Two firms that build orbital welding power sources want a closed weld head to sell with their machines to dairy and pharma pipe shops. The set is the head with its handle, a bench holder and a hand pendant. It joins stainless sanitary tube from 25.4 to 101.6 mm, which can be 0.38 mm over or under size. Welds must come out bright under argon. The welder must be able to clamp one tube, see the joint under the electrode, then clamp the other. A 60 N spool may hang in the head with its weight 150 mm to one side.

The source gives 100 A at 60% duty with pulses to 200 A, starts the arc with up to 10 kV, and supplies 24 V, 25 W for the drive. It can trip on motor current. It also sends 0.45 L/min of water at up to 5 bar. We need 110 mm/min along the weld on every tube size, against 12 N m of drag, and the tube's way out must be clear when the weld is done. Start, purge and jog belong on the head, the emergency stop on the pendant. Above its handle the head may take 65 mm along the tube and 230 mm across it, over everything that sticks out. Keep the head under 7.5 kg and the set under 17 kg. The hose conduit ends in an M32 x 1.5 gland, and the benches have two M8 holes 294 mm apart.

We'll sell about 150 a year. It's a premium product: reliability comes before price, but tooling has to earn its keep. We have a general machine shop with some sheet work and printing, and suppliers for castings, mouldings, gears, springs, heat treatment and coatings.

---

**An open ring that must never lose its drive**

The electrode has to go right round a tube that can't be threaded through the head, so the ring that carries it is a C. The largest tube measures 101.98 mm. I make the throat 103.6 mm, which leaves 0.8 mm a side. With 172 teeth of module 1, the rotor then loses 75° of its teeth. A single pinion would stand in that gap once a turn, so there are two, 82° apart, and one is always in mesh.

Pinions beside the tube would be simplest. Their tips would stand 111 mm from the axis, and with running room and 3 mm walls the body would be 229 mm wide before any hinge or latch. I put them 41° to each side of straight down and drive both through idlers from one centre gear. The head comes out 204 mm wide over its latches.

The gearmotor, with encoder, is 117 mm long. Along the tube it would break the 65 mm limit by itself, so it hangs in the handle and turns the corner through a 2:1 bevel pair. The whole ratio is 400 × 2 × 172/40 = 3,440, and 5,500 rpm becomes 1.6 rpm. On 25.4 mm tube that is 1.6 × π × 25.4 = 128 mm/min.

Drag of 12 N m at 1.6 rpm is only 2 W. It asks 12/8.6 = 1.4 N m of the gearbox, about 1.7 with gear losses, against a rating of 4.5. A jam is the harder case. The source must trip at 0.5 A, which I estimate as 25 N m at the rotor. One pinion then carries 25/0.086 = 290 N. Over 8.5 mm of brass tooth that is about 290/(8.5 × 0.46) = 74 MPa. The idlers and the centre gear are narrower, 6 and 4.7 mm, so they and the pinions are hobbed from 420 stainless and hardened.

The bevel shaft sees about 3.5 N m in the jam, or 580 N at the pinion with its separating force. The pinion overhangs the bearings by 13.2 mm on a span of 25.5 mm, so the upper bearing takes 580 × 38.7/25.5 = 880 N. A 626 is rated for 950 N static. That is thin on an estimated torque, and a larger bearing would need a larger bore in a crowded block. So the torque at the trip must be measured in a dead stop before release, and the trip set lower if it passes 25 N m.

**Current into a turning ring**

A cable wound round the rotor would need some 500 mm of slack and would have to unwind after each weld. A sliding contact turns without end, so the weld can overlap its start. The brass rotor runs on a fixed brass ring. Eight PEEK balls press it there, each on a spring of about 5 N/mm squeezed 1.4 mm: 57 N in all, and about 36 N while the opening passes over three of them. Friction on both faces costs up to 1.7 N m at a coefficient of 0.2.

A ball race would spill its balls at the opening, so a plain rib in a groove guides the rotor. The rib's laminate expands much as brass does, which lets me keep 0.06 mm of play a side.

Water enters by the copper tube that also carries the current. It runs out to both tips of the contact ring and returns through the brass block under the gears. At 0.45 L/min, 300 W warms it by about 10 K. The tube has 10 mm² of copper and loses 4.5 W at 100 A. An alumina segment turns with the electrode and shades the plastic bores from the arc.

**Ten kilovolts beside earthed clamps**

Rotor, gears and bevel shaft are all live at the start pulse; clamps, block and motor are earthed. An aluminium body would need insulating liners at every pin. I mill housing and cover from phenolic laminate instead, carry the shaft in a laminate cartridge and join it to the gearbox by a laminate coupler. The live tube has an unbroken PTFE sleeve past block and motor. The thinnest barriers are that sleeve's 1 mm wall and 1.5 mm of laminate over the ends of the gear pins.

The current returns through tube, collets, side plates and brass block to a 10 mm² earth lead, so the plates' contact faces are masked when they are anodised.

**Two tubes that are never the same size**

The two tubes may differ by 0.76 mm. One jaw across both would grip only the larger, so each side has its own jaw, collets and latch. The argon hood rides on the red jaw: with only the blue jaw shut, the welder can jog the electrode up and see the joint under it.

The latch pulls 183.5 mm from the hinge and the tube sits 88 mm from it, so 0.38 mm of oversize lifts the latch end by 0.8 mm, and by about 1 mm once the collets squeeze the tube slightly oval. A stiff toggle would jam on one tube and rattle on the next. A sprung plunger behind each hook takes this up: sixteen disc springs pressed 2.3 mm at 170 N/mm give 390 N, or 390 × 183.5/88 = 813 N at the tube. I expect 230 to 560 N over the tolerance, to be measured. At 560 N the hook's offset strap, 3 mm thick and 6 mm wide beside its fork, reaches about 560 × 7.7/9 + 560/18 = 510 MPa, so the hook is 420 stainless hardened to 45 HRC.

The hinge tongue has 0.2 mm of side play in a knuckle 16 mm across, which would let the jaw's free end wander 2 mm. A 6 mm pin entering a slot with 0.04 mm of play keeps it square.

Side plates and jaws are aluminium. The fixed plates with their lower collets weigh an estimated 1.3 kg; in steel they would add 2.5 kg and take the head to 9 kg.

**Handle, holder and pendant**

At 150 a year nearly everything is milled or turned from stock. The handle is two milled aluminium shells round motor, hoses and a four-key board. The holder is 20 mm acetal slab, about 4.8 kg of it; aluminium slabs would add 4.4 kg and put the set over 17 kg. A hinged gate with a star knob presses the handle in. The pendant's shell is moulded ABS, the one piece that needs a real tool and the first I would reconsider on cost.

**Putting it together, and getting back in**

The contact ring is brazed, leak-tested and skimmed before it enters the housing. The brass block slides up over the tube; rotor, gears and cover follow, then the side plates. The bevel shaft goes in from below with its bearings, then coupler and gearmotor. With both handle shells and the motor mount off, the shaft draws out again without disturbing the gears. To change an electrode, the welder opens the jaws and turns it up into the throat, where its set screw is in reach. Once it is up, and before he reaches in, he must switch off the power source, so that neither start nor jog can act while his fingers are there, even if someone resets the emergency stop.

**Against the brief**

- Tube range: met at 101.6 mm. Smaller tube needs other collets in the same seats, not drawn yet, and, at 25.4 mm, an electrode standing 44 mm out of its shield; to be tested.
- Separate clamping and sight of the joint: met by the layout, looking in through the 7.2 mm between tube and arc shield. Tube tolerance: to be tested, as oversize tube only enters the collets by being squeezed slightly oval.
- Speed: met, 128 mm/min on the smallest tube. Drag of 12 N m: met. Jam protection depends on the source's trip.
- Current, duty and 10 kV start: to be tested, above all the sliding contact and the two thin barriers.
- Water: the link and return hoses are rated 10 bar, and each brazed ring is leak-tested. The power hose at 5 bar and the flow of 0.45 L/min are to be tested.
- Bright welds: to be tested. The chamber isn't gas-tight; argon leaves round collets and hood, and there is no window on the arc.
- Way out clear: to be tested. A magnet and reed sensor give the home position, but the largest tube has only 0.8 mm a side, so the rotor must stop within about 0.7° of it.
- Controls: met for their places, four keys on the handle and the emergency stop on the pendant. Whether the stop blocks the keys is open. The start key can still strike an arc with the red jaw open, so a jaw switch that blocks it must be added before release.
- Size: met with the jaws shut and no hose in the gas tap, 59 mm along the tube and 204 mm across. A hose there would break the 65 mm, so a tap used during welding must move into the handle.
- Mass: met on estimate for the head, 6.5 kg. The set is 14.7 kg without its full 8 m of hoses and leads, which take it past 17 kg: the earth lead's copper is 0.7 kg and the pendant cable, at about 0.25 kg/m, 2 kg, so it is 17.4 kg with these two alone. The other hoses and leads add an estimated 2 kg, which makes 19.4 kg before the spool's rest. To be weighed; if the buyer counts the leads, the holder's slabs must be pocketed to half their 4.8 kg and the pendant cable made half as heavy, which takes off 3.4 kg and leaves 1 kg for the rest.
- Spool: missed while one jaw alone holds it. The weight turns about the collet's outer edge with 60 N × 125 mm = 7.5 N m, and on nominal tube the jaw resists with only 813 N × 5.5 mm = 4.5 N m, so the spool needs a stand until the joint is tacked. It must come with the set, as a height-adjustable rest on the bench holder for either side of the head, and adds to the set's mass. With both jaws on tacked tubes it is to be tested; the handle then sees 60 N × 150 mm = 9 N m, or about 1,125 N over the 8 mm between its two M4 screws and the lower edge of the blue plate's lugs.
- M32 x 1.5 gland and M8 bench holes: met, with the bolts 294 mm apart.
- Volume: suits milling and turning. Price: not costed, nor is the pendant's mould, which must be weighed against a bought case. Reliability: not shown; contact ring, rib and latches need a life test.

**Next**

The model that follows has none of these changes yet; 1 and 2, the jaw switch and the measured torque at the trip hold up its release.

1. Lay out the spool's support and try it with 60 N and one jaw open.
2. Try the start key and both jog keys on each firm's source with the stop pressed.
3. Weigh the leads and ask the buyer whether the 17 kg includes them.

design.py (build123d, millimetres) builds the pieces and their assembly, and ends with product, the parts list, where each made piece names the folder of its shop programs. Its other words: bodies: what moves as one, the first standing still; joins: how the copies of a body hold; joints: a tree, each at 0 in the pose drawn; holds_by: the pair that keeps a setting, or hand, or load; stops: copies that meet at the end of a range; couples: gears, screws, belts and cables; followers: pushed along until they touch; springs: their two ends; cables: drawn only; order: each copy with the way it comes from, and how far; show: about six seconds of the product at work; stands: false if it is held, hung or bolted down; mounted: what a wall, door or bench holds; comes_out: pulls right out; prop: only held or worked on; in_place: wound, tied or threaded where it sits; carries: the load of its use; yearly: how many are made in a year; spec: the ratings, loads, sizes and flows of such a product; drives: what moves each axis; tools: tool points with their payload; unit: two parts of one bought reducer or screw. Part 1 of 4:

FILE: design.py
"""Enclosed orbital TIG weld head for tube of 25.4 to 101.6 mm, in its bench holder, with pendant.

The head's origin is on the tube axis in the electrode plane: x runs along the tube from the blue
to the red side, the latches face -y and the handle hangs down. Plates are sketched in (y, z).
"""

from math import acos, asin, atan, atan2, cos, degrees, dist, pi, radians, sin, sqrt, tan

from build123d import *


AXIS_HEIGHT = 800  # tube axis above the floor
BLUE, RED = -1, 1  # the two sides, as signs of x
PITCH = {2: 0.4, 2.5: 0.45, 3: 0.5, 4: 0.7, 5: 0.8, 6: 1, 8: 1.25}
CLEARANCE = {2.5: 2.9, 3: 3.4, 4: 4.5, 5: 5.5, 6: 6.6, 8: 9}
LEAD_IN = 0.3
CORNER = 3.5  # inside radius of milled outlines
PIN_PRESS, PIN_SLIP, PIN_RUN = -0.02, 0.02, 0.03  # reamed holes, against the size of a bought pin


def polar(radius, angle):
    """(y, z) at an angle from straight down, positive toward +y."""
    return radius * sin(radians(angle)), -radius * cos(radians(angle))


def mirrored(points):
    return [(side * y, *rest) for y, *rest in points for side in (1, -1)]


def symmetric(corners):
    """A whole outline from the corners of its +y half."""
    return [*corners, *[(-y, *rest) for y, *rest in reversed(corners)]]


def meet(a, ra, b, rb):
    """The point ra from a and rb from b, right of the way from a to b."""
    d = dist(a, b)
    along = (ra**2 - rb**2 + d**2) / (2 * d)
    off, u, v = sqrt(ra**2 - along**2), (b[0] - a[0]) / d, (b[1] - a[1]) / d
    return a[0] + along * u + off * v, a[1] + along * v - off * u


# Workpiece: a U of two elbows with dairy unions
TUBE_D, TUBE_WALL = 101.6, 2.11  # four-inch sanitary tube, ASTM A270
ELBOW_R = 148

# Outline of the head
BODY_HALF, PLATE_T = 14, 11
FACE_X = BODY_HALF + PLATE_T
HALF_WIDTH, NOSE_R, BODY_R = 96, 108, 107
HIP_Z, FOOT_Z, FOOT_HALF = -92, -166, 44
HORN_Z, HOOD_GAP = 80, 1.3  # seam between body and hood, which stays open on tube 0.38 under size
SPLIT_X = 7.4  # seam between housing and cover
LOWER_CORNERS = [(HALF_WIDTH, HIP_Z, 10), (FOOT_HALF, FOOT_Z, 6)]
FRAME_SCREWS = mirrored([(87, -60), (54, -139)])
FRAME_DOWELS, DOWEL = mirrored([(87, -76)]), 4
COVER_SCREWS = mirrored([(62, 74), (86, 44), (89, -36), (84, -92), (40, -144)])

# Clamps
SEAT_R, FLANGE_R, FLANGE_T = 62.5, 72, 4  # collet seat
SPLIT_GAP = 0.65  # each side of the split, so that tube 0.38 under size is still gripped as it spreads into the collets
JAW_PLAY = 0.2  # between the body and each jaw with its collet and catch
COLLET_SCREWS = mirrored([polar(67, 45)])
HINGE, KNUCKLE_R, JAW_OPEN = (88, 0), 8, 100
SLOT_W, TONGUE_W, HINGE_PIN = 5, 4.8, 5
HINGE_FLOOR_Z = -KNUCKLE_R * tan(radians(JAW_OPEN / 2))
LOCATOR_Y, LOCATOR_D, LOCATOR_L, LOCATOR_SET, LOCATOR_LEAD = -77.5, 6, 32, 10, 0.8  # a pin across the split keeps each jaw square
LOCATOR_PLAY, LOCATOR_SLOT_Y, LOCATOR_FLOOR_Z = 0.04, (LOCATOR_Y - 4.7, LOCATOR_Y + 3.3), LOCATOR_SET - LOCATOR_L - SPLIT_GAP
BAR_D, BAR_R, BAR_ANGLE, BAR_SCREW_R = 16, 106, 31, 102.5
BAR_RELIEF, BAR_PLAY, BAR_LEAD, BAR_LEAD_ANGLE = 1, 0.5, 2, 30  # over and beside the blue nose, whose tube may be 0.76 larger
SCALLOP_R, SCALLOP_AT, SCALLOP_X = 27, 123, 19.5
HOOD_R, HOOD_SCREWS = 88, mirrored([(19, 100.5)])

# Toggle latch
LEVER_PIVOT, HOOK_PIVOT, LATCH_PIN = (-97.2, -22), (-94.5, -38), 3
LATCH_Y, STRAP_Y, LUG_Y, RECESS_Y = -104, -101, -100.6, -89.5
LEVER_TOP_Z, LEVER_SHOULDER_R, LEVER_SLOT_Z, TAIL_Y = -15, 11.5, (-51, -5), -100.4
LEVER_FREE, LEVER_OPEN, HOOK_OPEN = 52, 74, 66  # at LEVER_FREE the hook's screw has left its dimple
CLAW_Y, CLAW_Z, HOOK_END_Z, HOOK_FORK_Z = -90.6, (16.6, 21), HOOK_PIVOT[1] - 4.3, LEVER_PIVOT[1] + 12
CATCH_FRONT_Y, CATCH_ROOF_Z, CATCH_TOP_Z = -100.8, 26.5, 31

# Sprung plunger in the catch, behind the hook's strap
CATCH_BACK_Y, CATCH_WEB_Y, CATCH_SCREW_Z, CATCH_THREAD, SHELF_Z, SHELF_T, NOTCH_Z = -84.8, -88.8, 18, 9.5, 1, 6, -11
DISCS, DISC_D, DISC_BORE, DISC_T, DISC_FREE, PACK_FITTED = 16, 10, 4.2, 0.6, 0.85, 11.3
PLUNGER_Y, PLUNGER_HEAD_T, PLUNGER_GUIDE, PLUNGER_PLAY, DIMPLE_D, LATCH_SCREW = -95.5, 2.5, 4, 0.1, 3, (3, 8)
PLUNGER_RISE, PLUNGER_FALL, PLUNGER_TOP_Z = 1.3, PACK_FITTED - DISCS * DISC_T, SHELF_Z + PACK_FITTED + PLUNGER_HEAD_T
CLIP_GROOVE, CLIP_D, CLIP_T = 3.2, 7, 0.6  # DIN 6799
CLIP_Z = SHELF_Z - SHELF_T - PLUNGER_RISE - CLIP_T
BALL_POINT_Z = PLUNGER_TOP_Z - DIMPLE_D / 2 + LATCH_SCREW[0] / sqrt(2)  # centre of the screw's ball point in the dimple

# Gear train
MODULE, BACKLASH = 1, 0.1
ROTOR_TEETH, PINION_TEETH, IDLER_TEETH, CENTRE_TEETH = 172, 24, 50, 40
BEVEL_PINION_TEETH, BEVEL_GEAR_TEETH, BEVEL_FACE, GEARBOX_RATIO = 15, 30, 5, 400
PINION_ANGLE = 41.15  # both branches are in time, and further apart than the rotor's opening
CENTRE = (0, -111)
PINION = polar(MODULE * (ROTOR_TEETH + PINION_TEETH) / 2, PINION_ANGLE)
IDLER = meet(CENTRE, MODULE * (CENTRE_TEETH + IDLER_TEETH) / 2, PINION, MODULE * (PINION_TEETH + IDLER_TEETH) / 2)
GEARS = [(CENTRE, CENTRE_TEETH), *[(at, IDLER_TEETH) for at in mirrored([IDLER])], *[(at, PINION_TEETH) for at in mirrored([PINION])]]
GEAR_ROOM = 0.6  # round the tips of all teeth
FLOOR_X, ROOF_X = -3.5, 10.6  # the gear cavity
GEAR_TOP_X, PINION_W, IDLER_W, CENTRE_W = 9.7, 12.5, 6, 4.7
GEAR_PIN, GEAR_PIN_L, GEAR_PIN_X = 6, 24, -11.7
BUSH_D, BUSH_FLANGE_D, BUSH_FLOAT, BUSH_PRESS = 8, 11, (0.25, 0.1), 0.05
BEVEL_HUB_D, HUB_PRESS = 22, 0.06

# Rotor, race and contact ring
ROTOR_X0, ROTOR_X1, ROTOR_BORE_R, TEETH_X0 = -3, 6, 62, -2.5
ROTOR_ROOT_R, ROTOR_TIP_R = MODULE * (ROTOR_TEETH / 2 - 1.25), MODULE * (ROTOR_TEETH / 2 + 1)
OPENING_ANGLE = 18 * 360 / ROTOR_TEETH  # the rotor ends in a tooth gap
THROAT_HALF = ROTOR_ROOT_R * sin(radians(OPENING_ANGLE))
CHAMBER_R, SHIELD_R, SHIELD_HALF, SHIELD_ANGLE = ROTOR_BORE_R + 0.5, 58, BODY_HALF - 1, 55
SHIELD_SCREW_ANGLE, SHIELD_SCREW_X, SHIELD_SCREW_SUNK, SHIELD_THREAD, WASHER_D, WASHER_T = 30, 1.5, 2.2, 5, 7, 0.5
TRACK_R, TRACK_W, TRACK_X, TRACK_FLARE, FLARE_ANGLES = 74.5, 9, 3, 1, (128, 142)
RAMP_D, RAMP = 7.938, [(129, -0.25), (138, 0.85)]  # (angle, depth) of the groove that lifts each ball onto the track's floor
RIB_PLAY, RIB_NOSE_W, RIB_NOSE_ANGLES = 0.06, 4.6, (124, 134)
ELECTRODE_D, ELECTRODE_BORE, SHIELD_BORE, ARC_GAP, ELECTRODE_SCREW_R = 2.4, 2.45, 3, 1.5, 66
HOME_R, MAGNET_ANGLE, MAGNET_D, MAGNET_T = 82, 60, 3, 4  # past the arc shield's end, where the rotor stays cool
SENSOR_ANGLE, SENSOR_L = MAGNET_ANGLE - 3, 14  # a reed closes beside a pole, not over it
MAGNET, SENSOR = polar(HOME_R, MAGNET_ANGLE), polar(HOME_R, SENSOR_ANGLE)
HOME_LEAD_Y, HOME_WAY_W, HOME_WAY_DEPTH, HOME_BEND_R = 12.8, 3.5, 1.8, 20
HOME_KNEE = (HOME_LEAD_Y, SENSOR[1] - (SENSOR[0] - HOME_LEAD_Y) * tan(radians(SENSOR_ANGLE)))  # the lead leaves along the reed, and turns down here
RACE_R0, RACE_R1, RACE_X, RACE_T, RACE_FLOAT, RACE_END_Z = 65, 83, 8.4, 2, 0.4, 57
BALL_D, SPRING_D, SPRING_WIRE, SPRING_FITTED, SPRING_FREE = 4, 3.8, 0.5, 4.9, 6.3
SPRING_X = TRACK_X + BALL_D / 2 + sqrt((BALL_D / 2) ** 2 - (SPRING_D / 2 - SPRING_WIRE) ** 2)  # each ball nests in its spring's end coil
BALLS = mirrored([polar(TRACK_R, angle) for angle in (16, 48, 80, 112)])
RACE_SCREWS = [polar(TRACK_R, angle) for angle in (-121, -64, 0, 64, 121)]
RING_W, RING_T, LID_T, RING_TAB_T, RING_PLAY = 19, 7, 1.21, 2.4, 0.2
RING_END, RING_TAB_END = 108, 118  # centres of its round ends, which stay 15 of creepage from the blue jaw
RING_X, RING_TAB_X, RING_R1 = ROTOR_X0 - RING_T, ROTOR_X0 - RING_TAB_T, TRACK_R + RING_W / 2
WATER_R0, WATER_R1, WATER_W, WATER_DEPTH = 70, 79, 4, 5
RING_SCREWS, RING_SCREW_SUNK, RING_THREAD = mirrored([polar(TRACK_R, 120)]), 0.4, 5
PIPE_D, PIPE_WALL, PIPE_SOCKET, PIPE_X, PIPE_Y = 4.8, 0.8, 4.9, -6.5, 20.5
INLET_Z = -sqrt(WATER_R1**2 - PIPE_Y**2)
PIPE_TOP_Z, PIPE_END_Z, RING_LUG_Z, RING_LUG_W = -81, -343, -91, 10
LID_PIPS, LID_PIP_D, LID_PIP_H = mirrored([(PIPE_Y, RING_LUG_Z + 4)]), 3, 1
CORD_D, CORD_GROOVE_W, CORD_GROOVE_DEPTH, CORD_OFFSET = 1.5, 2, 1.15, 2.8
WAY_HALF = 26  # the way for coolant, shaft and gas at the foot of the cavity

# Coolant: in by the far tube, which is live, and out through the butt block
HOSE_D, HOSE_BORE, HOSE_GRIP, CLAMP_D, CLAMP_W = 7, 4, 0.2, 8.4, 5
BARB_THREAD, BARB_BORE, BARB_NECK, BARB_CREST, BARB_L, FITTING_HEX = 6, 3.2, 4.2, 4.8, 11, (8, 4)
UNION_THREAD, UNION_FLATS, UNION_SOCKET, OLIVE_D, OLIVE_L, UNION_NUT_Z, UNION_HEX_Z = 8, 10, 4, 6.6, 4, (-2, 10.5), (-7, -3)  # heights from the tube's end
BOOT_BORE, BOOT_WALL, BOOT_LAP, HOSE_END_L = 11.6, 1.5, 11, 28  # 22 of creepage at the bush, 13 at the hose
SLEEVE_D, SLEEVE_WALL, SLEEVE_Z = 7, 1, (RING_LUG_Z - 1, PIPE_END_Z + UNION_NUT_Z[1] + 0.5)

# Drive
DRIVE_X = -4
BLOCK_HALF, BLOCK_TOP_Z, BLOCK_END_Z, BLOCK_BORE = 34, -150, -185, 22.5
BLOCK_PLAY = 0.1  # all round the block in housing and cover, as its dowels alone place it
LUG_X, BLOCK_X0 = -19, -18.9  # the shell's tongue clamps the blue plate's lugs on the block, and stays clear of the block itself
BLOCK_SCREWS, BLOCK_DOWELS, BLOCK_DOWEL_L = mirrored([(27.5, -158)]), mirrored([(18, -158)]), 12
GAS_AT, EARTH_AT, EARTH_BARREL = (5, -22), (7, 21.3), 8.3  # (x, y) under the butt block
CARTRIDGE_TOP_Z, CARTRIDGE_END_Z, CARTRIDGE_FLANGE_D, CARTRIDGE_FLANGE_T, SKIRT_BORE, PILOT_D = -134, BLOCK_END_Z - 2.5, 24.5, 2, 13.6, 17
# A jam puts 885 N on the upper bearing and 300 N on the lower; their static ratings are 950 and 440
BEARING_BORE, UPPER_D, UPPER_W, UPPER_RING_D, LOWER_D, LOWER_W, LOWER_RING_D = 6, 19, 6, 10.2, 13, 5, 8.2  # 626 and 686
UPPER_Z, LOWER_Z, LOWER_FLOAT = CARTRIDGE_TOP_Z - UPPER_W, -165, 0.2
SHAFT_TOP_Z, SHAFT_END_Z, COLLAR_D = -123, -174, 8
CROSS_PIN, CROSS_PIN_L, BEVEL_PIN_Z, COUPLER_PINS_Z = 2, 12, -130, (-171, -183)
COUPLER_D, COUPLER_Z, COUPLER_WEB_Z = 13, (-167, -187), (-174.5, -178.5)
MOUNT_T, MOUNT_SLOT_W, MOUNT_SCREWS = 5, 9.6, [(-6, y) for y in (29.5, -29.5)]
MOTOR_Z = BLOCK_END_Z - MOUNT_T
MOTOR_D, GEARBOX_L, MOTOR_L, ENCODER_L, MOTOR_PCD, MOTOR_SHAFT_L, MOTOR_SPIGOT = 32, 43, 58, 16, 26, 11, 3
TERMINAL_ANGLES = (132, 228)  # from +x: the corners of the handle that no hose runs in
MOTOR_SCREWS = [polar(MOTOR_PCD / 2, 45 + 90 * k) for k in range(4)]

# Gear cap in the blue plate
CAP_HALF, CAP_TOP_Z = 23, -92
CAP_SCREWS, CAP_PORT, PORT_BORE = [(-10, -114), (10, -99)], (17, -123), 2.8
TAP_INSERT_D, TAP_INSERT_L, CAP_SCREW_SUNK, CAP_THREAD, CAP_RELIEF = 6, 8, 1, 6.8, 1.6

# Handle
HANDLE_X0, HANDLE_X1, HANDLE_HALF, HANDLE_END_Z = -FACE_X, 16, 43, -445
TAPER_Z, TAPER, HANDLE_WALL, HANDLE_BEVEL = -362, 11, 8.8, {BLUE: 1, RED: 1.5}
END_HALF = HANDLE_HALF - (TAPER_Z - HANDLE_END_Z) * tan(radians(TAPER))
ROOM_X0, ROOM_X1 = -22, BODY_HALF
HANDLE_SCREWS = mirrored([(38.4, -178), (38.4, -265), (38.4, -350), (25.4, -430)])
INSET_T, INSET_BEVEL, KEYPAD_L, KEYPAD_W, KEYPAD_DEPTH = 4.8, 1.6, 52, 32, 1.5
KEYPAD_AT = (-HANDLE_HALF + 31 * sin(radians(TAPER)), TAPER_Z - 31 * cos(radians(TAPER)))
KEYS = [(u, v) for v in (7, -7) for u in (-7, 7)]
KEY_D, KEY_FLANGE_D, KEY_FLANGE_T, KEY_PROUD, KEY_SOCKET, KEY_SOCKET_DEPTH = 7.8, 10, 1, 1, 3.41, 2.5
SWITCH_H, SWITCH_TRAVEL = 7, 0.25
BOARD_W, BOARD_L, BOARD_T, BOARD_SCREWS = 30, 42, 1.6, [(u, v) for v in (17, -17) for u in (-11, 11)]
BOARD_HOLE, BOARD_GAP = 2.2, 6
KEY_PLAY = BOARD_GAP - KEY_FLANGE_T - SWITCH_H + KEY_SOCKET_DEPTH  # under the plate, so that no switch is held down
SOCKETS = {"control": (0, 5), "motor": (-4, -5), "home": (0, -15)}  # on the board's back
END_PLATE_L, END_PLATE_Z, END_OPENING = 46, HANDLE_END_Z + 4, END_HALF - HANDLE_WALL + 0.2
GLAND_Z, GLAND_THREAD, GLAND_PITCH, GLAND_L, GLAND_HEX, GLAND_R, GLAND_END_Z = HANDLE_END_Z - 0.2, 32, 1.5, 10, (36, 4.5), 17.8, -461
CONDUIT_D, CONDUIT_BORE, HOSE_BEND_R, HOSE_BEND, HOSE_Z, HOSE_L = 32, 25, 270, 24, -456, 215
LEADS_D, LEADS_AT = (HOSE_D, 6, HOSE_D, 6.5, 8), [polar(7.5, 72 * k) for k in (-1, -2, 1, 0, 2)]  # (y, x) in the conduit

# Bench holder
SLAB_T, HOLDER_X1 = 20, HANDLE_X1 + 20
HOLDER_X0 = HANDLE_X1 - 2 * SLAB_T
HOLDER_Y0, HOLDER_Y1, SLOT_HALF = -105, 126, 45
NEAR_END_Z, FAR_END_Z, BACK_END_Z = -366, -424, -556
UPPER_BOLTS, LOWER_BOLTS = [(-76, -185), (90, -185)], [(-76, -340), (90, -340)]
BRACKET_T, BRACKET_Y, BRACKET_Z, BENCH_BOLTS = 6.35, (-178, 204.5), (-161, -218), [(-147, -194), (147, -194)]
PAD_Y, PAD_Z, PAD_X = (HOLDER_Y0, 52), (-195, -287), HANDLE_X0 - SLAB_T
CHANNEL_T, CHANNEL_R, CHANNEL_LEG, CHANNEL_CORNER, CHANNEL_Y, CHANNEL_Z = 3.04, 3.5, 18, 5, (-92, 112), (-202, -290)
KNOB, PAD_BOLTS, LEAF_BOLTS = (-76, -243), [(34, -270), (34, -222), (-12, -246)], [(78, -270), (78, -228)]
GATE_HINGE, BARREL_D, BARREL_Z, LEAF_T = (-35, 125), 20, (-168, -215, -283, -330), 4
THRUST_D, THRUST_T = 21.8, 2
HINGE_SCREWS_Z, HINGE_THREAD, GATE_OPEN = (-205, -312), 18, 86

# Pendant
PENDANT_W, PENDANT_D, PENDANT_L, PENDANT_WALL, PENDANT_DRAFT, PENDANT_LEAN = 88, 44, 270, 3, 1, 3.5
PENDANT_AT, PENDANT_FACE_T, PENDANT_LIP = (-22, 152, -148), 2.28, 1.5
PENDANT_SCREWS = [(x, z) for x in (-33, 33) for z in (-13, -135, -257)]
STOP_AT, BUTTONS = (0, -65), [(x, z) for z in (-150, -195) for x in (-18, 18)]
PENDANT_GLAND, PENDANT_GLAND_HOLE, LOOP_AT, LOOP_T, LOOP_R = (-3, 22), 25.5, (23, 10), 3, 2
SPLIT_RING_R, SPLIT_RING_WIRE, EYE_BORE, EYE_WIRE, EYE_SIZE, EYE_THREAD = 11, 1.5, 8, 5.3, 6, (26, 40)
PENDANT_FRAME = Pos(*PENDANT_AT) * Rot(0, PENDANT_LEAN, 0)
RING_AT = (PENDANT_FRAME * Pos(LOOP_AT[0], PENDANT_D - LOOP_T / 2, LOOP_AT[1])).position + (0, 0, LOOP_R + sqrt((SPLIT_RING_R - SPLIT_RING_WIRE / 2) ** 2 - LOOP_T**2 / 4))
EYE_AT = RING_AT + (0, 0, SPLIT_RING_R + (EYE_BORE - SPLIT_RING_WIRE) / 2)

DOWN, UP = (Align.CENTER, Align.CENTER, Align.MAX), (Align.CENTER, Align.CENTER, Align.MIN)
CUT = Mode.SUBTRACT


# ---------------------------------------------------------------- sketch and hole features

def rounded_path(corners, closed=True):
    """Lines through (u, v) or (u, v, radius) corners."""
    stops, count = [], len(corners)
    for k, (u, v, *radius) in enumerate(corners):
        here = Vector(u, v)
        if not radius:
            stops.append([here])
            continue
        back, ahead = [(Vector(*corners[(k + step) % count][:2]) - here).normalized() for step in (-1, 1)]
        half = radians(back.get_angle(ahead)) / 2
        leg, rise = radius[0] / tan(half), radius[0] / sin(half) - radius[0]
        stops.append([here + back * leg, here + (back + ahead).normalized() * rise, here + ahead * leg])
    edges = []
    for k, stop in enumerate(stops):
        if len(stop) == 3:
            edges.append(Edge.make_three_point_arc(*stop))
        following = stops[(k + 1) % count][0]
        if (closed or k < count - 1) and (following - stop[-1]).length > 1e-4:
            edges.append(Edge.make_line(stop[-1], following))
    return Wire(edges)


class Outline(BaseSketchObject):
    """A polygon whose corners may carry a radius."""

    def __init__(self, *corners, mode=Mode.ADD):
        face = Face(rounded_path(corners))
        super().__init__(face if face.normal_at().Z > 0 else -face, mode=mode)


def patch(u0, u1, v0, v1, radius=0, mode=Mode.ADD):
    """A rectangle between limits."""
    rounding = [radius] if radius else []
    return Outline(*[(u, v, *rounding) for u, v in ((u0, v0), (u1, v0), (u1, v1), (u0, v1))], mode=mode)


def annulus(r0, r1):
    Circle(r1)
    Circle(r0, mode=CUT)


def open_throat(end_z=None):
    """Opens a ring for the tube, and blunts its tips."""
    patch(-THROAT_HALF, THROAT_HALF, 0, 2 * NOSE_R, mode=CUT)
    if end_z:
        patch(-NOSE_R, NOSE_R, end_z, 2 * NOSE_R, mode=CUT)


def keep_within(angle):
    """Leaves what lies within an angle of straight down."""
    Outline((0, 0), *[polar(3 * NOSE_R, k * angle / 2) for k in range(-2, 3)], mode=Mode.INTERSECT)


def curved_slot(radius, start, end, width):
    """A round-ended strip about the tube's axis, between two angles."""
    SlotArc(Edge.make_three_point_arc(*[polar(radius, angle) for angle in (start, (start + end) / 2, end)]), width)


def track_taper(angles, widths, *end_radius):
    """A stretch of the track's line at each tip, whose width changes between two angles."""
    for side in (1, -1):
        start, end = [[polar(TRACK_R + way * width / 2, side * angle) for way in (-1, 1)] for angle, width in zip(angles, widths)]
        Outline(*start, *[(*corner, *end_radius) for corner in reversed(end)])


def across(x):
    return Plane.YZ.offset(x)


def spot(at, way):
    return Plane(at, z_dir=way).location


def spots(x, points, side):
    """Places on a face at x that looks toward the blue or the red side."""
    return [spot((x, y, z), (side, 0, 0)) for y, z in points]


def hole(d, depth):
    Cylinder(d / 2, depth, align=DOWN, mode=CUT)


def seat(d, depth):
    """A hole with a lead-in."""
    hole(d, depth)
    Cone(d / 2, d / 2 + LEAD_IN, LEAD_IN, align=DOWN, mode=CUT)


def tapped(size, depth):
    """A blind thread, drilled three pitches deeper."""
    hole(size, depth)
    hole(size - PITCH[size], depth + 3 * PITCH[size])


def countersunk(size, depth, sunk=0):
    """For an ISO 10642 head."""
    head, bore = 1.12 * size + sunk, CLEARANCE[size] / 2
    hole(2 * bore, depth)
    Cone(bore, head, head - bore, align=DOWN, mode=CUT)


def counterbored(size, depth, head_depth):
    hole(CLEARANCE[size], depth)
    hole(1.5 * size + 1.5, head_depth)


def turned(profile, axis="Z"):
    """A solid of revolution from (radius, position along the axis) corners."""
    with BuildPart() as piece:
        with BuildSketch(Plane.XZ if axis == "Z" else Plane.XY):
            Outline(*(profile if axis == "Z" else [(along, r, *rest) for r, along, *rest in profile]))
        revolve(axis=getattr(Axis, axis))
    return piece.part


def tip_radius(teeth):
    return MODULE * (teeth / 2 + 1)


def tooth_flank(teeth):
    """(radius, half angle) of a 20 degree involute tooth, from root to tip."""
    pitch_r, pressure = MODULE * teeth / 2, radians(20)
    base, root, tip = pitch_r * cos(pressure), pitch_r - 1.25 * MODULE, pitch_r + MODULE
    start = max(base, root)

    def half(r):
        roll = acos(min(1, base / r))
        return (pi * MODULE / 2 - BACKLASH) / (2 * pitch_r) + tan(pressure) - pressure - tan(roll) + roll

    return [(r, half(r)) for r in ([root] if root < base else []) + [start, (start + tip) / 2, tip]]


class Teeth(BaseSketchObject):
    """A spur gear's outline, with a tooth on the sketch's first axis."""

    def __init__(self, teeth, mode=Mode.ADD):
        flank, step, edges = tooth_flank(teeth), 2 * pi / teeth, []
        for k in range(teeth):
            rise, fall, ahead = [[Vector(r * cos(n * step + way * a), r * sin(n * step + way * a)) for r, a in flank] for n, way in ((k, -1), (k, 1), (k + 1, -1))]
            edges += [Edge.make_line(*rise[:2]), Edge.make_line(*fall[:2])] if len(flank) == 4 else []
            edges += [Edge.make_three_point_arc(*rise[-3:]), Edge.make_line(rise[-1], fall[-1]), Edge.make_three_point_arc(*fall[-3:]), Edge.make_line(fall[0], ahead[0])]
        face = Face(Wire(edges))
        super().__init__(face if face.normal_at().Z > 0 else -face, mode=mode)


def meshed(at, teeth, turn, mate_at, mate_teeth):
    """The turn of a gear that meshes with one at a known turn."""
    way = degrees(atan2(mate_at[1] - at[1], mate_at[0] - at[0]))
    return way + 180 + 180 / mate_teeth + (way - turn) * teeth / mate_teeth


ROTOR_TURN = 180 / ROTOR_TEETH  # the electrode lies in a tooth gap
PINION_TURN = meshed((0, 0), ROTOR_TEETH, ROTOR_TURN, PINION, PINION_TEETH)
IDLER_TURN = meshed(PINION, PINION_TEETH, PINION_TURN, IDLER, IDLER_TEETH)
CENTRE_TURN = meshed(IDLER, IDLER_TEETH, IDLER_TURN, CENTRE, CENTRE_TEETH)


# ---------------------------------------------------------------- body

def body_outline():
    with BuildSketch() as outline:
        Circle(BODY_R)
        patch(-HALF_WIDTH, HALF_WIDTH, 0, HORN_Z, mode=Mode.INTERSECT)
        fillet(outline.vertices().group_by(Axis.Y)[1], 40)
        Outline(*symmetric([(HALF_WIDTH, 0), *LOWER_CORNERS, (BLOCK_HALF + BLOCK_PLAY, FOOT_Z), (BLOCK_HALF + BLOCK_PLAY, BLOCK_TOP_Z + BLOCK_PLAY, CORNER)]))
        Circle(CHAMBER_R, mode=CUT)
        open_throat()
    return outline.sketch


def cord_path():
    """The seal's way round the +y half of the gear cavity."""
    rotor_r, pinion_r, idler_r = [tip_radius(teeth) + GEAR_ROOM + CORD_OFFSET for teeth in (ROTOR_TEETH, PINION_TEETH, IDLER_TEETH)]
    with BuildSketch() as region:
        Circle(rotor_r)
        for at, radius in ((PINION, pinion_r), (IDLER, idler_r)):
            with Locations(at):
                Circle(radius)
        patch(0, WAY_HALF + CORD_OFFSET, 0, FOOT_Z)
        fillet([v for v in region.vertices() if v.X > WAY_HALF and BLOCK_TOP_Z < v.Y < -1], 5)
        Outline((1, BLOCK_TOP_Z + 2.5), (NOSE_R, BLOCK_TOP_Z + 2.5), (NOSE_R, NOSE_R), (THROAT_HALF + 3, NOSE_R), (THROAT_HALF + 3, 0), (1, 0), mode=Mode.INTERSECT)
    cuts = [e for e in region.edges() if e.geom_type == GeomType.LINE and abs(e.center().X - WAY_HALF - CORD_OFFSET) > 0.01]
    return Wire([e for e in region.edges() if e not in cuts])


def make_housing():
    outline, cord = body_outline(), Face(cord_path().offset_2d(CORD_GROOVE_W / 2))
    with BuildPart() as housing:
        with BuildSketch(across(-BODY_HALF)):
            add(outline)
        extrude(amount=BODY_HALF + SPLIT_X)
        with BuildSketch(across(SPLIT_X)):  # gear cavity
            Circle(ROTOR_TIP_R + GEAR_ROOM)
            for at, teeth in GEARS:
                with Locations(at):
                    Circle(tip_radius(teeth) + GEAR_ROOM)
            Outline((0, 0), *symmetric([PINION, IDLER]))
            patch(-WAY_HALF, WAY_HALF, CENTRE[1], FOOT_Z)
        extrude(amount=FLOOR_X - SPLIT_X, mode=CUT)
        with BuildSketch(across(FLOOR_X)):  # bed of the contact ring and its tubes
            curved_slot(TRACK_R, -RING_END, RING_END, RING_W + 2 * RING_PLAY)
            patch(-WAY_HALF - 4, WAY_HALF + 4, -TRACK_R + 2, RING_LUG_Z - 2, CORNER)
            for side in (1, -1):
                patch(side * (2 * PIPE_Y - WAY_HALF), side * WAY_HALF, RING_LUG_Z, FOOT_Z)
        extrude(amount=RING_X - LID_T - FLOOR_X, mode=CUT)
        with BuildSketch(across(FLOOR_X)):  # steps for its tabs
            curved_slot(TRACK_R, -RING_TAB_END, RING_TAB_END, RING_W + 2 * RING_PLAY)
        extrude(amount=RING_TAB_X - FLOOR_X, mode=CUT)
        with BuildSketch(across(FLOOR_X)):  # window for bevel pinion and cartridge
            patch(-BLOCK_BORE / 2 - 1, BLOCK_BORE / 2 + 1, CENTRE[1] - 8, FOOT_Z, CORNER)
        extrude(amount=-BODY_HALF - FLOOR_X, mode=CUT)
        with BuildSketch(across(SPLIT_X)):  # seal grooves
            add(cord)
            mirror(about=Plane.YZ)
        extrude(amount=-CORD_GROOVE_DEPTH, mode=CUT)
        with BuildSketch(across(-BODY_HALF)):  # relief past which the blue jaw swings
            patch(-NOSE_R, NOSE_R, NOTCH_Z, NOSE_R)
        extrude(amount=JAW_PLAY, mode=CUT)
        with Locations(*spots(FLOOR_X, [at for at, _ in GEARS], RED)):
            seat(GEAR_PIN + PIN_PRESS, FLOOR_X - GEAR_PIN_X)
        with Locations(*spots(SPLIT_X, FRAME_SCREWS, RED)):
            hole(CLEARANCE[4], 2 * BODY_HALF)
        with Locations(*spots(SPLIT_X, FRAME_DOWELS, RED)):
            seat(DOWEL + PIN_PRESS, 2 * BODY_HALF)
        with Locations(*spots(SPLIT_X, COVER_SCREWS, RED)):
            tapped(3, 11)
        with Locations(*spots(RING_TAB_X, RING_SCREWS, RED)):  # blind, as ring and gears are live
            tapped(2.5, RING_THREAD)
        with Locations(*spots(-BODY_HALF, CAP_SCREWS, BLUE)):
            tapped(3, CAP_THREAD)
        with Locations(*spots(-BODY_HALF, [CAP_PORT], BLUE)):
            hole(PORT_BORE, 4)
    return housing.part


def make_cover():
    outline = body_outline()
    with BuildPart() as cover:
        with BuildSketch(across(SPLIT_X)):
            add(outline)
        extrude(amount=BODY_HALF - SPLIT_X)
        with BuildSketch(across(SPLIT_X)):  # seat of the race
            annulus(RACE_R0 - 0.1, RACE_R1 + PIN_RUN)
        extrude(amount=RACE_X - SPLIT_X, mode=CUT)
        with BuildSketch(across(SPLIT_X)):  # room for the gears
            for at, teeth in GEARS:
                with Locations(at):
                    Circle(tip_radius(teeth) + GEAR_ROOM)
        extrude(amount=ROOF_X - SPLIT_X, mode=CUT)
        with BuildSketch(across(BODY_HALF)):  # bed of the home sensor
            with Locations(SENSOR):
                SlotOverall(20, 5.2, rotation=SENSOR_ANGLE)
        extrude(amount=-3, mode=CUT)
        with BuildSketch(across(BODY_HALF)):  # way of its lead, clear of the gear pins
            SlotArc(rounded_path([SENSOR, (*HOME_KNEE, HOME_BEND_R), (HOME_LEAD_Y, FOOT_Z)], closed=False), HOME_WAY_W)
        extrude(amount=-HOME_WAY_DEPTH, mode=CUT)
        with BuildSketch(across(BODY_HALF)):  # relief past which the red jaw swings
            patch(-NOSE_R, NOSE_R, NOTCH_Z, NOSE_R)
        extrude(amount=-JAW_PLAY, mode=CUT)
        with Locations(*spots(ROOF_X, [at for at, _ in GEARS], BLUE)):
            seat(GEAR_PIN + PIN_SLIP, GEAR_PIN_X + GEAR_PIN_L + 0.2 - ROOF_X)
        with Locations(*spots(RACE_X, BALLS, BLUE)):
            hole(BALL_D + 0.2, SPRING_X + SPRING_FITTED - RACE_X)
        with Locations(*spots(RACE_X, RACE_SCREWS, BLUE)):
            hole(2.5, BODY_HALF)
        with Locations(*spots(SPLIT_X, FRAME_SCREWS, BLUE)):
            hole(CLEARANCE[4], BODY_HALF)
        with Locations(*spots(SPLIT_X, FRAME_DOWELS, BLUE)):
            seat(DOWEL + PIN_SLIP, BODY_HALF)
        with Locations(*spots(BODY_HALF, COVER_SCREWS, RED)):
            countersunk(3, BODY_HALF, 0.3)
    return cover.part


def make_seal_cord():
    path = cord_path()
    with BuildPart() as cord:
        with BuildSketch(Plane(path @ 0, z_dir=path % 0)):
            Circle(CORD_D / 2)
        sweep(path=path)
    return cord.part


def make_gear_cap():
    with BuildPart() as cap:
        with BuildSketch(across(-BODY_HALF)):
            Outline(*symmetric([(CAP_HALF - 0.15, BLOCK_TOP_Z + 0.1), (CAP_HALF - 0.15, CAP_TOP_Z - 0.15, 5)]))
        extrude(amount=-PLATE_T)
        with BuildSketch(across(-BODY_HALF)):  # room for the bearing cartridge
            patch(-7, 7, CARTRIDGE_TOP_Z + 3, FOOT_Z, CORNER)
        extrude(amount=-CAP_RELIEF, mode=CUT)
        with Locations(*spots(-FACE_X, CAP_SCREWS, BLUE)):
            countersunk(3, PLATE_T, CAP_SCREW_SUNK)
        with Locations(*spots(-FACE_X, [CAP_PORT], BLUE)):
            hole(TAP_INSERT_D, TAP_INSERT_L + 1)  # for the M5 insert of the gas port
            hole(PORT_BORE, PLATE_T)
    return cap.part


def make_guide_race():  # a PTFE-filled bearing laminate, which grows with heat as the cover and the brass rotor do
    rib_x, rib_w = TRACK_X + RACE_FLOAT, TRACK_W - 2 * RIB_PLAY
    with BuildPart() as race:
        with BuildSketch(across(RACE_X)):
            annulus(RACE_R0, RACE_R1)
            open_throat(RACE_END_Z)
        extrude(amount=-RACE_T)
        with BuildSketch(across(RACE_X)):  # the rib; its noses lead the rotor's tip back on after the throat
            annulus(TRACK_R - rib_w / 2, TRACK_R + rib_w / 2)
            keep_within(RIB_NOSE_ANGLES[0])
            track_taper(RIB_NOSE_ANGLES, (rib_w, RIB_NOSE_W), 2)
        extrude(amount=rib_x - RACE_X)
        with Locations(*spots(RACE_X, BALLS, RED)):  # a lip keeps each ball in while the rotor's opening passes
            hole(BALL_D + 0.2, RACE_X - rib_x - 0.5)
            hole(BALL_D - 0.3, RACE_X - rib_x)
        with Locations(*spots(rib_x, RACE_SCREWS, BLUE)):
            countersunk(2.5, RACE_X - rib_x)
    return race.part


def ring_outline():
    with BuildSketch() as outline:
        curved_slot(TRACK_R, -RING_END, RING_END, RING_W)
        for side in (1, -1):
            patch(side * (PIPE_Y - RING_LUG_W / 2), side * (PIPE_Y + RING_LUG_W / 2), -TRACK_R, RING_LUG_Z, 1)
        fillet([v for v in outline.vertices() if v.Y < -TRACK_R and abs(v.X) > 1 and abs(v.center().length - RING_R1) < 0.01], CORNER)
    return outline.sketch


def ring_blank(face_x):
    """The contact ring as it is brazed, with its face at face_x."""
    outline, inlet = ring_outline(), degrees(atan2(PIPE_Y, -INLET_Z))
    with BuildPart() as ring:
        with BuildSketch(across(RING_X)):
            add(outline)
        extrude(amount=face_x - RING_X)
        with BuildSketch(across(RING_TAB_X)):  # tabs
            curved_slot(TRACK_R, -RING_TAB_END, RING_TAB_END, RING_W)
        extrude(amount=face_x - RING_TAB_X)
        with BuildSketch(across(RING_X)):  # coolant runs out to one tip, round to the other and back
            curved_slot(WATER_R0, -RING_END, RING_END, WATER_W)
            for side in (1, -1):
                curved_slot(WATER_R1, side * inlet, side * RING_END, WATER_W)
                with Locations(polar((WATER_R0 + WATER_R1) / 2, side * RING_END)):
                    SlotCenterToCenter(WATER_R1 - WATER_R0, WATER_W, rotation=side * RING_END - 90)
        extrude(amount=WATER_DEPTH, mode=CUT)
        with Locations(*spots(RING_X, LID_PIPS, BLUE)):  # pips locate the lid and its foil
            Cylinder(LID_PIP_D / 2, LID_PIP_H, align=UP)
        with Locations(*[spot((PIPE_X, side * PIPE_Y, RING_LUG_Z), (0, 0, -1)) for side in (1, -1)]):
            hole(PIPE_SOCKET, PIPE_TOP_Z - RING_LUG_Z)
            with Locations((0, 0, RING_LUG_Z - PIPE_TOP_Z)):  # the drill's point
                Cone(0, PIPE_SOCKET / 2, 0.3 * PIPE_SOCKET, align=DOWN, mode=CUT)
            hole(PIPE_D - 2 * PIPE_WALL, INLET_Z - RING_LUG_Z)
    return ring.part


def make_contact_ring():
    blank = ring_blank(ROTOR_X0)
    with BuildPart() as ring:
        add(blank)
        with BuildSketch(across(ROTOR_X0)):  # grooves that wipe the rotor's face
            for start in (-90 - 102, -90 + 30):
                with PolarLocations(TRACK_R, 4, start, 72, endpoint=True):
                    Rectangle(30, 3.5)
        extrude(amount=-0.5, mode=CUT)
        with Locations(*spots(ROTOR_X0, RING_SCREWS, RED)):
            countersunk(2.5, RING_TAB_T, RING_SCREW_SUNK)
    return ring.part


def make_ring_lid():
    outline = ring_outline()
    with BuildPart() as lid:
        with BuildSketch(across(RING_X)):
            add(outline)
            with Locations(*LID_PIPS):
                Circle(LID_PIP_D / 2 + 0.1, mode=CUT)
        extrude(amount=-LID_T)
    return lid.part


# ---------------------------------------------------------------- coolant and weld current

def make_coolant_tube():
    with BuildPart() as tube:
        with BuildSketch(Plane.XY.offset(PIPE_END_Z)):
            annulus(PIPE_D / 2 - PIPE_WALL, PIPE_D / 2)
        extrude(amount=PIPE_TOP_Z - PIPE_END_Z)
    return tube.part


def make_tube_sleeve():  # unbroken past butt block and motor, which are at the work's potential
    with BuildPart() as sleeve:
        with BuildSketch(Plane.XY.offset(SLEEVE_Z[1])):
            annulus(SLEEVE_D / 2 - SLEEVE_WALL, SLEEVE_D / 2)
        extrude(amount=SLEEVE_Z[0] - SLEEVE_Z[1])
    return sleeve.part


def barb(foot, way=1):
    """Corners of a barb for hose of 4 mm bore, from its foot to its tip."""
    return [(d / 2, foot + way * rise) for d, rise in ((BARB_NECK, 0), (BARB_NECK, CLAMP_W + 1), (BARB_CREST, CLAMP_W + 1), (HOSE_BORE - 0.1, BARB_L))]


NIPPLE_FOOT_Z = RING_LUG_Z - 2
LINK_Z = (NIPPLE_FOOT_Z - 0.2, BLOCK_TOP_Z + FITTING_HEX[1] + 0.2)  # 31 of hose part the live nipple from the block's barb
RETURN_Z = BLOCK_END_Z - MOUNT_T - 0.2


def make_ring_nipple():
    return turned([(BARB_BORE / 2, PIPE_TOP_Z), (PIPE_D / 2, PIPE_TOP_Z), (PIPE_D / 2, NIPPLE_FOOT_Z), *barb(NIPPLE_FOOT_Z, -1), (BARB_BORE / 2, NIPPLE_FOOT_Z - BARB_L)])


def make_hose(length):
    return make_ring(HOSE_BORE, HOSE_D, -length)


def make_hose_tail():  # the power hose's braid is brazed into its barb; only the hose is drawn
    head, (foot, shoulder), r = hexagon(UNION_FLATS, UNION_HEX_Z[1] - UNION_HEX_Z[0]), UNION_HEX_Z, UNION_THREAD / 2
    with BuildPart() as tail:
        add(Pos(0, 0, foot) * head)
        add(turned([(0, UNION_SOCKET), (r, UNION_SOCKET), (r, foot), *barb(foot, -1), (0, foot - BARB_L)]))
        with Locations((0, 0, UNION_SOCKET)):
            hole(PIPE_SOCKET, UNION_SOCKET)
            hole(BARB_BORE, HOSE_END_L)
    return tail.part


def make_union_nut():
    body = hexagon(UNION_FLATS, UNION_NUT_Z[1] - UNION_NUT_Z[0])
    with BuildPart() as nut:
        add(Pos(0, 0, UNION_NUT_Z[0]) * body)
        with Locations((0, 0, UNION_SOCKET + OLIVE_L)):
            hole(UNION_THREAD, HOSE_END_L)
        Cylinder(PIPE_D / 2 + 0.1, HOSE_END_L, mode=CUT)
    return nut.part


def make_ferrule_boot():  # slides up the hose, over the union and onto its bush
    top, neck, wide, narrow = SLEEVE_Z[1] - PIPE_END_Z + BOOT_LAP, UNION_HEX_Z[0] - BARB_L - 2, BOOT_BORE / 2, (HOSE_D - HOSE_GRIP) / 2
    return turned([(wide, top), (wide + BOOT_WALL, top), (wide + BOOT_WALL, neck - BOOT_WALL), (narrow + BOOT_WALL, neck - 5), (narrow + BOOT_WALL, neck - BOOT_LAP),
                   (narrow, neck - BOOT_LAP), (narrow, neck), (wide, neck)])


# ---------------------------------------------------------------- rotor and gears

SHIELD_SCREWS = [spot((SHIELD_SCREW_X, *polar(SHIELD_R, angle)), (0, *polar(-1, angle))) for angle in (SHIELD_SCREW_ANGLE, -SHIELD_SCREW_ANGLE)]
RAMPS = [[Vector(TRACK_X - depth + RAMP_D / 2, *polar(TRACK_R, side * angle)) for angle, depth in RAMP] for side in (1, -1)]  # their axes
ROTOR_PROFILE = [(ROTOR_BORE_R, ROTOR_X0), (RING_R1, ROTOR_X0), (RING_R1, TEETH_X0), (ROTOR_TIP_R, TEETH_X0), (ROTOR_TIP_R, ROTOR_X1), (ROTOR_BORE_R, ROTOR_X1)]
ROTOR_OPENING = symmetric([(THROAT_HALF, 0), polar(ROTOR_ROOT_R, 180 - OPENING_ANGLE), polar(NOSE_R + 10, 180 - OPENING_ANGLE)])


def make_rotor():
    with BuildPart() as rotor:
        with BuildSketch(across(TEETH_X0)):
            with Locations(Rot(0, 0, ROTOR_TURN)):
                Teeth(ROTOR_TEETH)
        extrude(amount=ROTOR_X1 - TEETH_X0)
        with BuildSketch(across(ROTOR_X0)):  # contact face
            Circle(RING_R1)
        extrude(amount=TEETH_X0 - ROTOR_X0)
        with BuildSketch(across(ROTOR_X0)):  # bore and opening
            Circle(ROTOR_BORE_R)
            Outline(*ROTOR_OPENING)
        extrude(amount=ROTOR_X1 - ROTOR_X0, mode=CUT)
        with BuildSketch(across(ROTOR_X1)):  # track for the race's rib, with flared mouths
            annulus(TRACK_R - TRACK_W / 2, TRACK_R + TRACK_W / 2)
            track_taper(FLARE_ANGLES, (TRACK_W, TRACK_W + 2 * TRACK_FLARE))
        extrude(amount=TRACK_X - ROTOR_X1, mode=CUT)
        for start, end in RAMPS:
            with Locations(spot(start, start - end)):
                hole(RAMP_D, (end - start).length)
        with Locations(spot((0, 0, -ROTOR_TIP_R), (0, 0, -1))):
            hole(ELECTRODE_BORE, ROTOR_TIP_R - SHIELD_R)
        with Locations(*spots(ROTOR_X1, [polar(ELECTRODE_SCREW_R, 0)], RED)):
            hole(3, ROTOR_X1)
            hole(3 - PITCH[3], ROTOR_X1 + 1.8)
        with Locations(*spots(ROTOR_X1, [MAGNET], RED)):
            hole(MAGNET_D + 0.1, MAGNET_T + 0.2)
        with Locations(*SHIELD_SCREWS):
            tapped(3, ROTOR_BORE_R - SHIELD_R + SHIELD_THREAD)
    return rotor.part


def make_arc_shield():  # alumina: it turns with the arc, and shades the bores of housing and cover over their whole width
    with BuildPart() as shield:
        with BuildSketch(across(-SHIELD_HALF)):
            annulus(SHIELD_R, ROTOR_BORE_R)
            keep_within(SHIELD_ANGLE)
        extrude(amount=2 * SHIELD_HALF)
        with Locations(spot((0, 0, 1 - SHIELD_R), (0, 0, 1))):
            hole(SHIELD_BORE, 6)
        with Locations(*[place * Pos(0, 0, 1) for place in SHIELD_SCREWS]):
            hole(CLEARANCE[3], 6)
            hole(WASHER_D + 0.4, SHIELD_SCREW_SUNK + 1)
    return shield.part


def make_electrode():
    length, r = RING_R1 - TUBE_D / 2 - ARC_GAP, ELECTRODE_D / 2
    return turned([(0, 0), (0.4, 0), (r, -4.5), (r, -length), (0, -length)])


def spur_gear(teeth, width, bore):
    with BuildPart() as gear:
        with BuildSketch(across(GEAR_TOP_X)):
            Teeth(teeth)
        extrude(amount=-width)
        with Locations(*spots(GEAR_TOP_X, [(0, 0)], RED), *spots(GEAR_TOP_X - width, [(0, 0)], BLUE)):
            seat(bore, width)
    return gear.part


def make_pinion():
    return spur_gear(PINION_TEETH, PINION_W, BUSH_D)


def make_idler():
    return spur_gear(IDLER_TEETH, IDLER_W, BUSH_D)


def make_centre_gear():
    return spur_gear(CENTRE_TEETH, CENTRE_W, BEVEL_HUB_D - HUB_PRESS)


BUSH_X0, BUSH_X1, BUSH_BORE, BUSH_R = FLOOR_X + BUSH_FLOAT[0], ROOF_X - BUSH_FLOAT[1], GEAR_PIN + 0.1, (BUSH_D + BUSH_PRESS) / 2
BUSH_PROFILE = [(BUSH_BORE / 2 + 0.2, BUSH_X0), (BUSH_R - 0.2, BUSH_X0), (BUSH_R, BUSH_X0 + 0.5), (BUSH_R, GEAR_TOP_X), (BUSH_FLANGE_D / 2, GEAR_TOP_X),
                (BUSH_FLANGE_D / 2, BUSH_X1), (BUSH_BORE / 2 + 0.2, BUSH_X1), (BUSH_BORE / 2, BUSH_X1 - 0.2), (BUSH_BORE / 2, BUSH_X0 + 0.2)]


def make_gear_bush():
    return turned(BUSH_PROFILE, "X")

def bevel_wheel(teeth, mate_teeth, hub, bore):
    """A straight bevel gear with its apex at the origin and its back toward -z; hub: its corners behind the teeth."""
    cone = atan(teeth / mate_teeth)
    pitch_r, reach = MODULE * teeth / 2, MODULE * teeth / 2 / sin(cone)
    toe, spur_r = 1 - BEVEL_FACE / reach, pitch_r / cos(cone)

    def on_back_cone(r, a):
        out = r * cos(a) - spur_r
        return Vector(pitch_r + out * cos(cone), r * sin(a), -reach * cos(cone) + out * sin(cone))

    flank = [(r, a - 0.03 / spur_r) for r, a in tooth_flank(teeth / cos(cone))]
    flank = [(flank[0][0] - 0.2, flank[0][1]), *flank[1:]]
    heel = [on_back_cone(r, -a) for r, a in flank] + [on_back_cone(r, a) for r, a in reversed(flank)]
    tooth = Solid.make_loft([Wire.make_polygon([p * scale for p in heel]) for scale in (0.995, toe + 0.005)], ruled=True)
    root, back = on_back_cone(spur_r - 1.25 * MODULE, 0), on_back_cone(spur_r - 1.55 * MODULE, 0)
    blank = turned([(bore / 2, root.Z * toe), (root.X * toe, root.Z * toe), (root.X, root.Z), (back.X, back.Z), (back.X, hub[0][1]), *hub, (bore / 2, hub[-1][1])])
    with BuildPart() as wheel:
        add(blank)
        with PolarLocations(0, teeth):
            add(tooth)
    return wheel.part


def make_bevel_gear():
    back, end, r = DRIVE_X - GEAR_TOP_X + CENTRE_W, DRIVE_X - GEAR_TOP_X, BEVEL_HUB_D / 2
    return bevel_wheel(BEVEL_GEAR_TEETH, BEVEL_PINION_TEETH, [(r, back), (r, end + LEAD_IN), (r - LEAD_IN, end)], BUSH_D)


def make_bevel_pinion():
    end = CARTRIDGE_TOP_Z - CENTRE[1]
    wheel = bevel_wheel(BEVEL_PINION_TEETH, BEVEL_GEAR_TEETH, [(6, -16), (6, end + 0.5), (COLLAR_D / 2, end + 0.5), (COLLAR_D / 2, end)], BEARING_BORE)
    with BuildPart() as pinion:
        add(wheel)
        with Locations(spot((0, 7, BEVEL_PIN_Z - CENTRE[1]), (0, 1, 0))):
            hole(CROSS_PIN, 14)
    return pinion.part


# ---------------------------------------------------------------- drive

JOURNAL_R, SHAFT_R = (BEARING_BORE + 0.008) / 2, (BEARING_BORE - 0.02) / 2  # m5 in bearings of clearance C3; each slides on from its own end up to its seat
SHAFT_TOP = [(SHAFT_R - LEAD_IN, SHAFT_TOP_Z), (SHAFT_R, SHAFT_TOP_Z - LEAD_IN), (SHAFT_R, UPPER_Z + UPPER_W), (JOURNAL_R, UPPER_Z + UPPER_W - LEAD_IN), (JOURNAL_R, UPPER_Z), (COLLAR_D / 2, UPPER_Z)]
SHAFT_END = [(SHAFT_R - LEAD_IN, SHAFT_END_Z), (SHAFT_R, SHAFT_END_Z + LEAD_IN), (SHAFT_R, LOWER_Z - LEAD_IN), (JOURNAL_R, LOWER_Z), (JOURNAL_R, LOWER_Z + LOWER_W), (COLLAR_D / 2, LOWER_Z + LOWER_W)]


def make_input_shaft():
    with BuildPart() as shaft:
        add(turned([(0, SHAFT_TOP_Z), *SHAFT_TOP, *reversed(SHAFT_END), (0, SHAFT_END_Z)]))
        with Locations(*[spot((0, SHAFT_R, z), (0, 1, 0)) for z in (BEVEL_PIN_Z, COUPLER_PINS_Z[0])]):
            hole(CROSS_PIN + PIN_PRESS, 2 * SHAFT_R)
    return shaft.part


SPIGOT_R, PILOT_R, CARTRIDGE_STEP_R, UPPER_STEP_R = (BLOCK_BORE - 0.04) / 2, (PILOT_D - 0.04) / 2, 5.6, 8
UPPER_CUP_R, LOWER_CUP_R = (UPPER_D - 0.015) / 2, (LOWER_D + PIN_SLIP) / 2  # N7 locates the upper bearing; the lower finds its own place, and is bonded there
CARTRIDGE_OUTSIDE = [(SPIGOT_R - 0.5, CARTRIDGE_TOP_Z), (SPIGOT_R, CARTRIDGE_TOP_Z - 0.5), (SPIGOT_R, BLOCK_END_Z + CARTRIDGE_FLANGE_T), (CARTRIDGE_FLANGE_D / 2, BLOCK_END_Z + CARTRIDGE_FLANGE_T),
                     (CARTRIDGE_FLANGE_D / 2, BLOCK_END_Z), (PILOT_R, BLOCK_END_Z), (PILOT_R, CARTRIDGE_END_Z + LEAD_IN), (PILOT_R - LEAD_IN, CARTRIDGE_END_Z)]
LOWER_CUP = [(SKIRT_BORE / 2 + LEAD_IN, CARTRIDGE_END_Z), (SKIRT_BORE / 2, CARTRIDGE_END_Z + LEAD_IN), (SKIRT_BORE / 2, LOWER_Z - 1), (LOWER_CUP_R, LOWER_Z),
             (LOWER_CUP_R, LOWER_Z + LOWER_W + LOWER_FLOAT), (CARTRIDGE_STEP_R, LOWER_Z + LOWER_W + LOWER_FLOAT)]
UPPER_CUP = [(UPPER_CUP_R + LEAD_IN, CARTRIDGE_TOP_Z), (UPPER_CUP_R, CARTRIDGE_TOP_Z - LEAD_IN), (UPPER_CUP_R, UPPER_Z), (UPPER_STEP_R, UPPER_Z), (UPPER_STEP_R, UPPER_Z - 1), (CARTRIDGE_STEP_R, UPPER_Z - 1)]


def make_bearing_cartridge():  # insulates shaft and pins from the butt block, and draws out downward with the bevel pinion
    return turned([*CARTRIDGE_OUTSIDE, *LOWER_CUP, *reversed(UPPER_CUP)])


COUPLER_BORE, COUPLER_SLOT_W, COUPLER_SLOT_DEPTH = BEARING_BORE + 0.3, CROSS_PIN + 0.1, 5.6


def make_coupler():  # an insulating web parts the two shafts; the cross slots stand at right angles
    with BuildPart() as coupler:
        with BuildSketch(Plane.XY.offset(COUPLER_Z[1])):
            Circle(COUPLER_D / 2)
        extrude(amount=COUPLER_Z[0] - COUPLER_Z[1])
        for end, web, way, turn in zip(COUPLER_Z, COUPLER_WEB_Z, (1, -1), (90, 0)):
            with Locations(spot((0, 0, end), (0, 0, way))):
                seat(COUPLER_BORE, abs(end - web))
            with BuildSketch(Plane.XY.offset(end)):
                Rectangle(2 * COUPLER_D, COUPLER_SLOT_W, rotation=turn)
            extrude(amount=-way * COUPLER_SLOT_DEPTH, mode=CUT)
    return coupler.part


def make_butt_block():
    length = BLOCK_TOP_Z - BLOCK_END_Z
    with BuildPart() as block:
        with BuildSketch(across(BLOCK_X0)):
            Outline(*symmetric([(BLOCK_HALF, BLOCK_END_Z), (BLOCK_HALF, BLOCK_TOP_Z, CORNER + 0.2)]))
        extrude(amount=BODY_HALF - BLOCK_X0)
        with BuildSketch(across(BLOCK_X0)):  # lands for the blue plate's lugs
            for side in (1, -1):
                patch(side * (CAP_HALF - 0.2), side * FOOT_HALF, FOOT_Z - 0.2, CAP_TOP_Z, CORNER)
        extrude(amount=-BODY_HALF - BLOCK_X0, mode=CUT)
        with BuildSketch(across(BODY_HALF)):  # way of the home sensor's lead
            patch(HOME_LEAD_Y - HOME_WAY_W / 2, HOME_LEAD_Y + HOME_WAY_W / 2, BLOCK_TOP_Z, BLOCK_END_Z)
        extrude(amount=-2.5, mode=CUT)
        with Locations((DRIVE_X, 0, BLOCK_TOP_Z)):
            hole(BLOCK_BORE, length)
        with Locations(spot((DRIVE_X, 0, BLOCK_END_Z), (0, 0, -1))):
            seat(CARTRIDGE_FLANGE_D + 0.5, CARTRIDGE_FLANGE_T)
        with Locations((PIPE_X, PIPE_Y, BLOCK_TOP_Z)):
            seat(SLEEVE_D + 0.2, length)
        with Locations((PIPE_X, -PIPE_Y, BLOCK_TOP_Z), spot((PIPE_X, -PIPE_Y, BLOCK_END_Z), (0, 0, -1))):  # the returning coolant cools the block, and so both plates
            hole(BARB_THREAD, 7)
            hole(BARB_THREAD - PITCH[BARB_THREAD], length / 2 + 1)
        with Locations(*[spot((*place, BLOCK_END_Z), (0, 0, -1)) for place in MOUNT_SCREWS]):
            tapped(3, 9)
        with Locations(spot((*GAS_AT, BLOCK_END_Z), (0, 0, -1))):
            hole(5, 7)
            hole(5 - PITCH[5], length)
        with Locations(spot((*EARTH_AT, BLOCK_END_Z), (0, 0, -1))):
            tapped(5, 11)
        with Locations(*[place for side in (BLUE, RED) for place in spots(side * BODY_HALF, BLOCK_SCREWS, side)]):
            hole(4, 11)
            hole(4 - PITCH[4], BODY_HALF + 1)
        with Locations(*spots(BODY_HALF, BLOCK_DOWELS, RED)):
            seat(DOWEL + PIN_PRESS, BLOCK_DOWEL_L / 2 + LEAD_IN)
    return block.part


def make_motor_mount():  # clamps the cartridge's flange; its slots let it off past the hoses
    half, ear = PIPE_Y - MOUNT_SLOT_W / 2, MOUNT_SCREWS[0][0] + 4.5
    with BuildPart() as mount:
        with BuildSketch(Plane.XY.offset(BLOCK_END_Z)):
            patch(BLOCK_X0, ear, 0.5 - BLOCK_HALF, BLOCK_HALF - 0.5, 2)
            patch(BLOCK_X0, DRIVE_X + MOTOR_D / 2, -half, half, 2)
            for side in (1, -1):
                patch(PIPE_X - MOUNT_SLOT_W / 2, MOTOR_D, side * half, side * (half + MOUNT_SLOT_W), CORNER, mode=CUT)
            with Locations(*MOUNT_SCREWS):
                Circle(CLEARANCE[3] / 2, mode=CUT)
        extrude(amount=-MOUNT_T)
        with Locations((DRIVE_X, 0, BLOCK_END_Z)):
            seat(PILOT_D, MOUNT_T)
            with Locations(*MOTOR_SCREWS):
                countersunk(3, MOUNT_T, 0.2)
    return mount.part


def make_gearbox_case():
    r, pilot = MOTOR_D / 2, PILOT_D / 2 - 0.03
    with BuildPart() as case:
        add(turned([(3.05, 2), (pilot, 2), (pilot, 0), (r, 0), (r, -GEARBOX_L), (13, -GEARBOX_L), (13, -9), (3.05, -9)]))
        with Locations(*MOTOR_SCREWS):
            hole(3, 7)
    return case.part
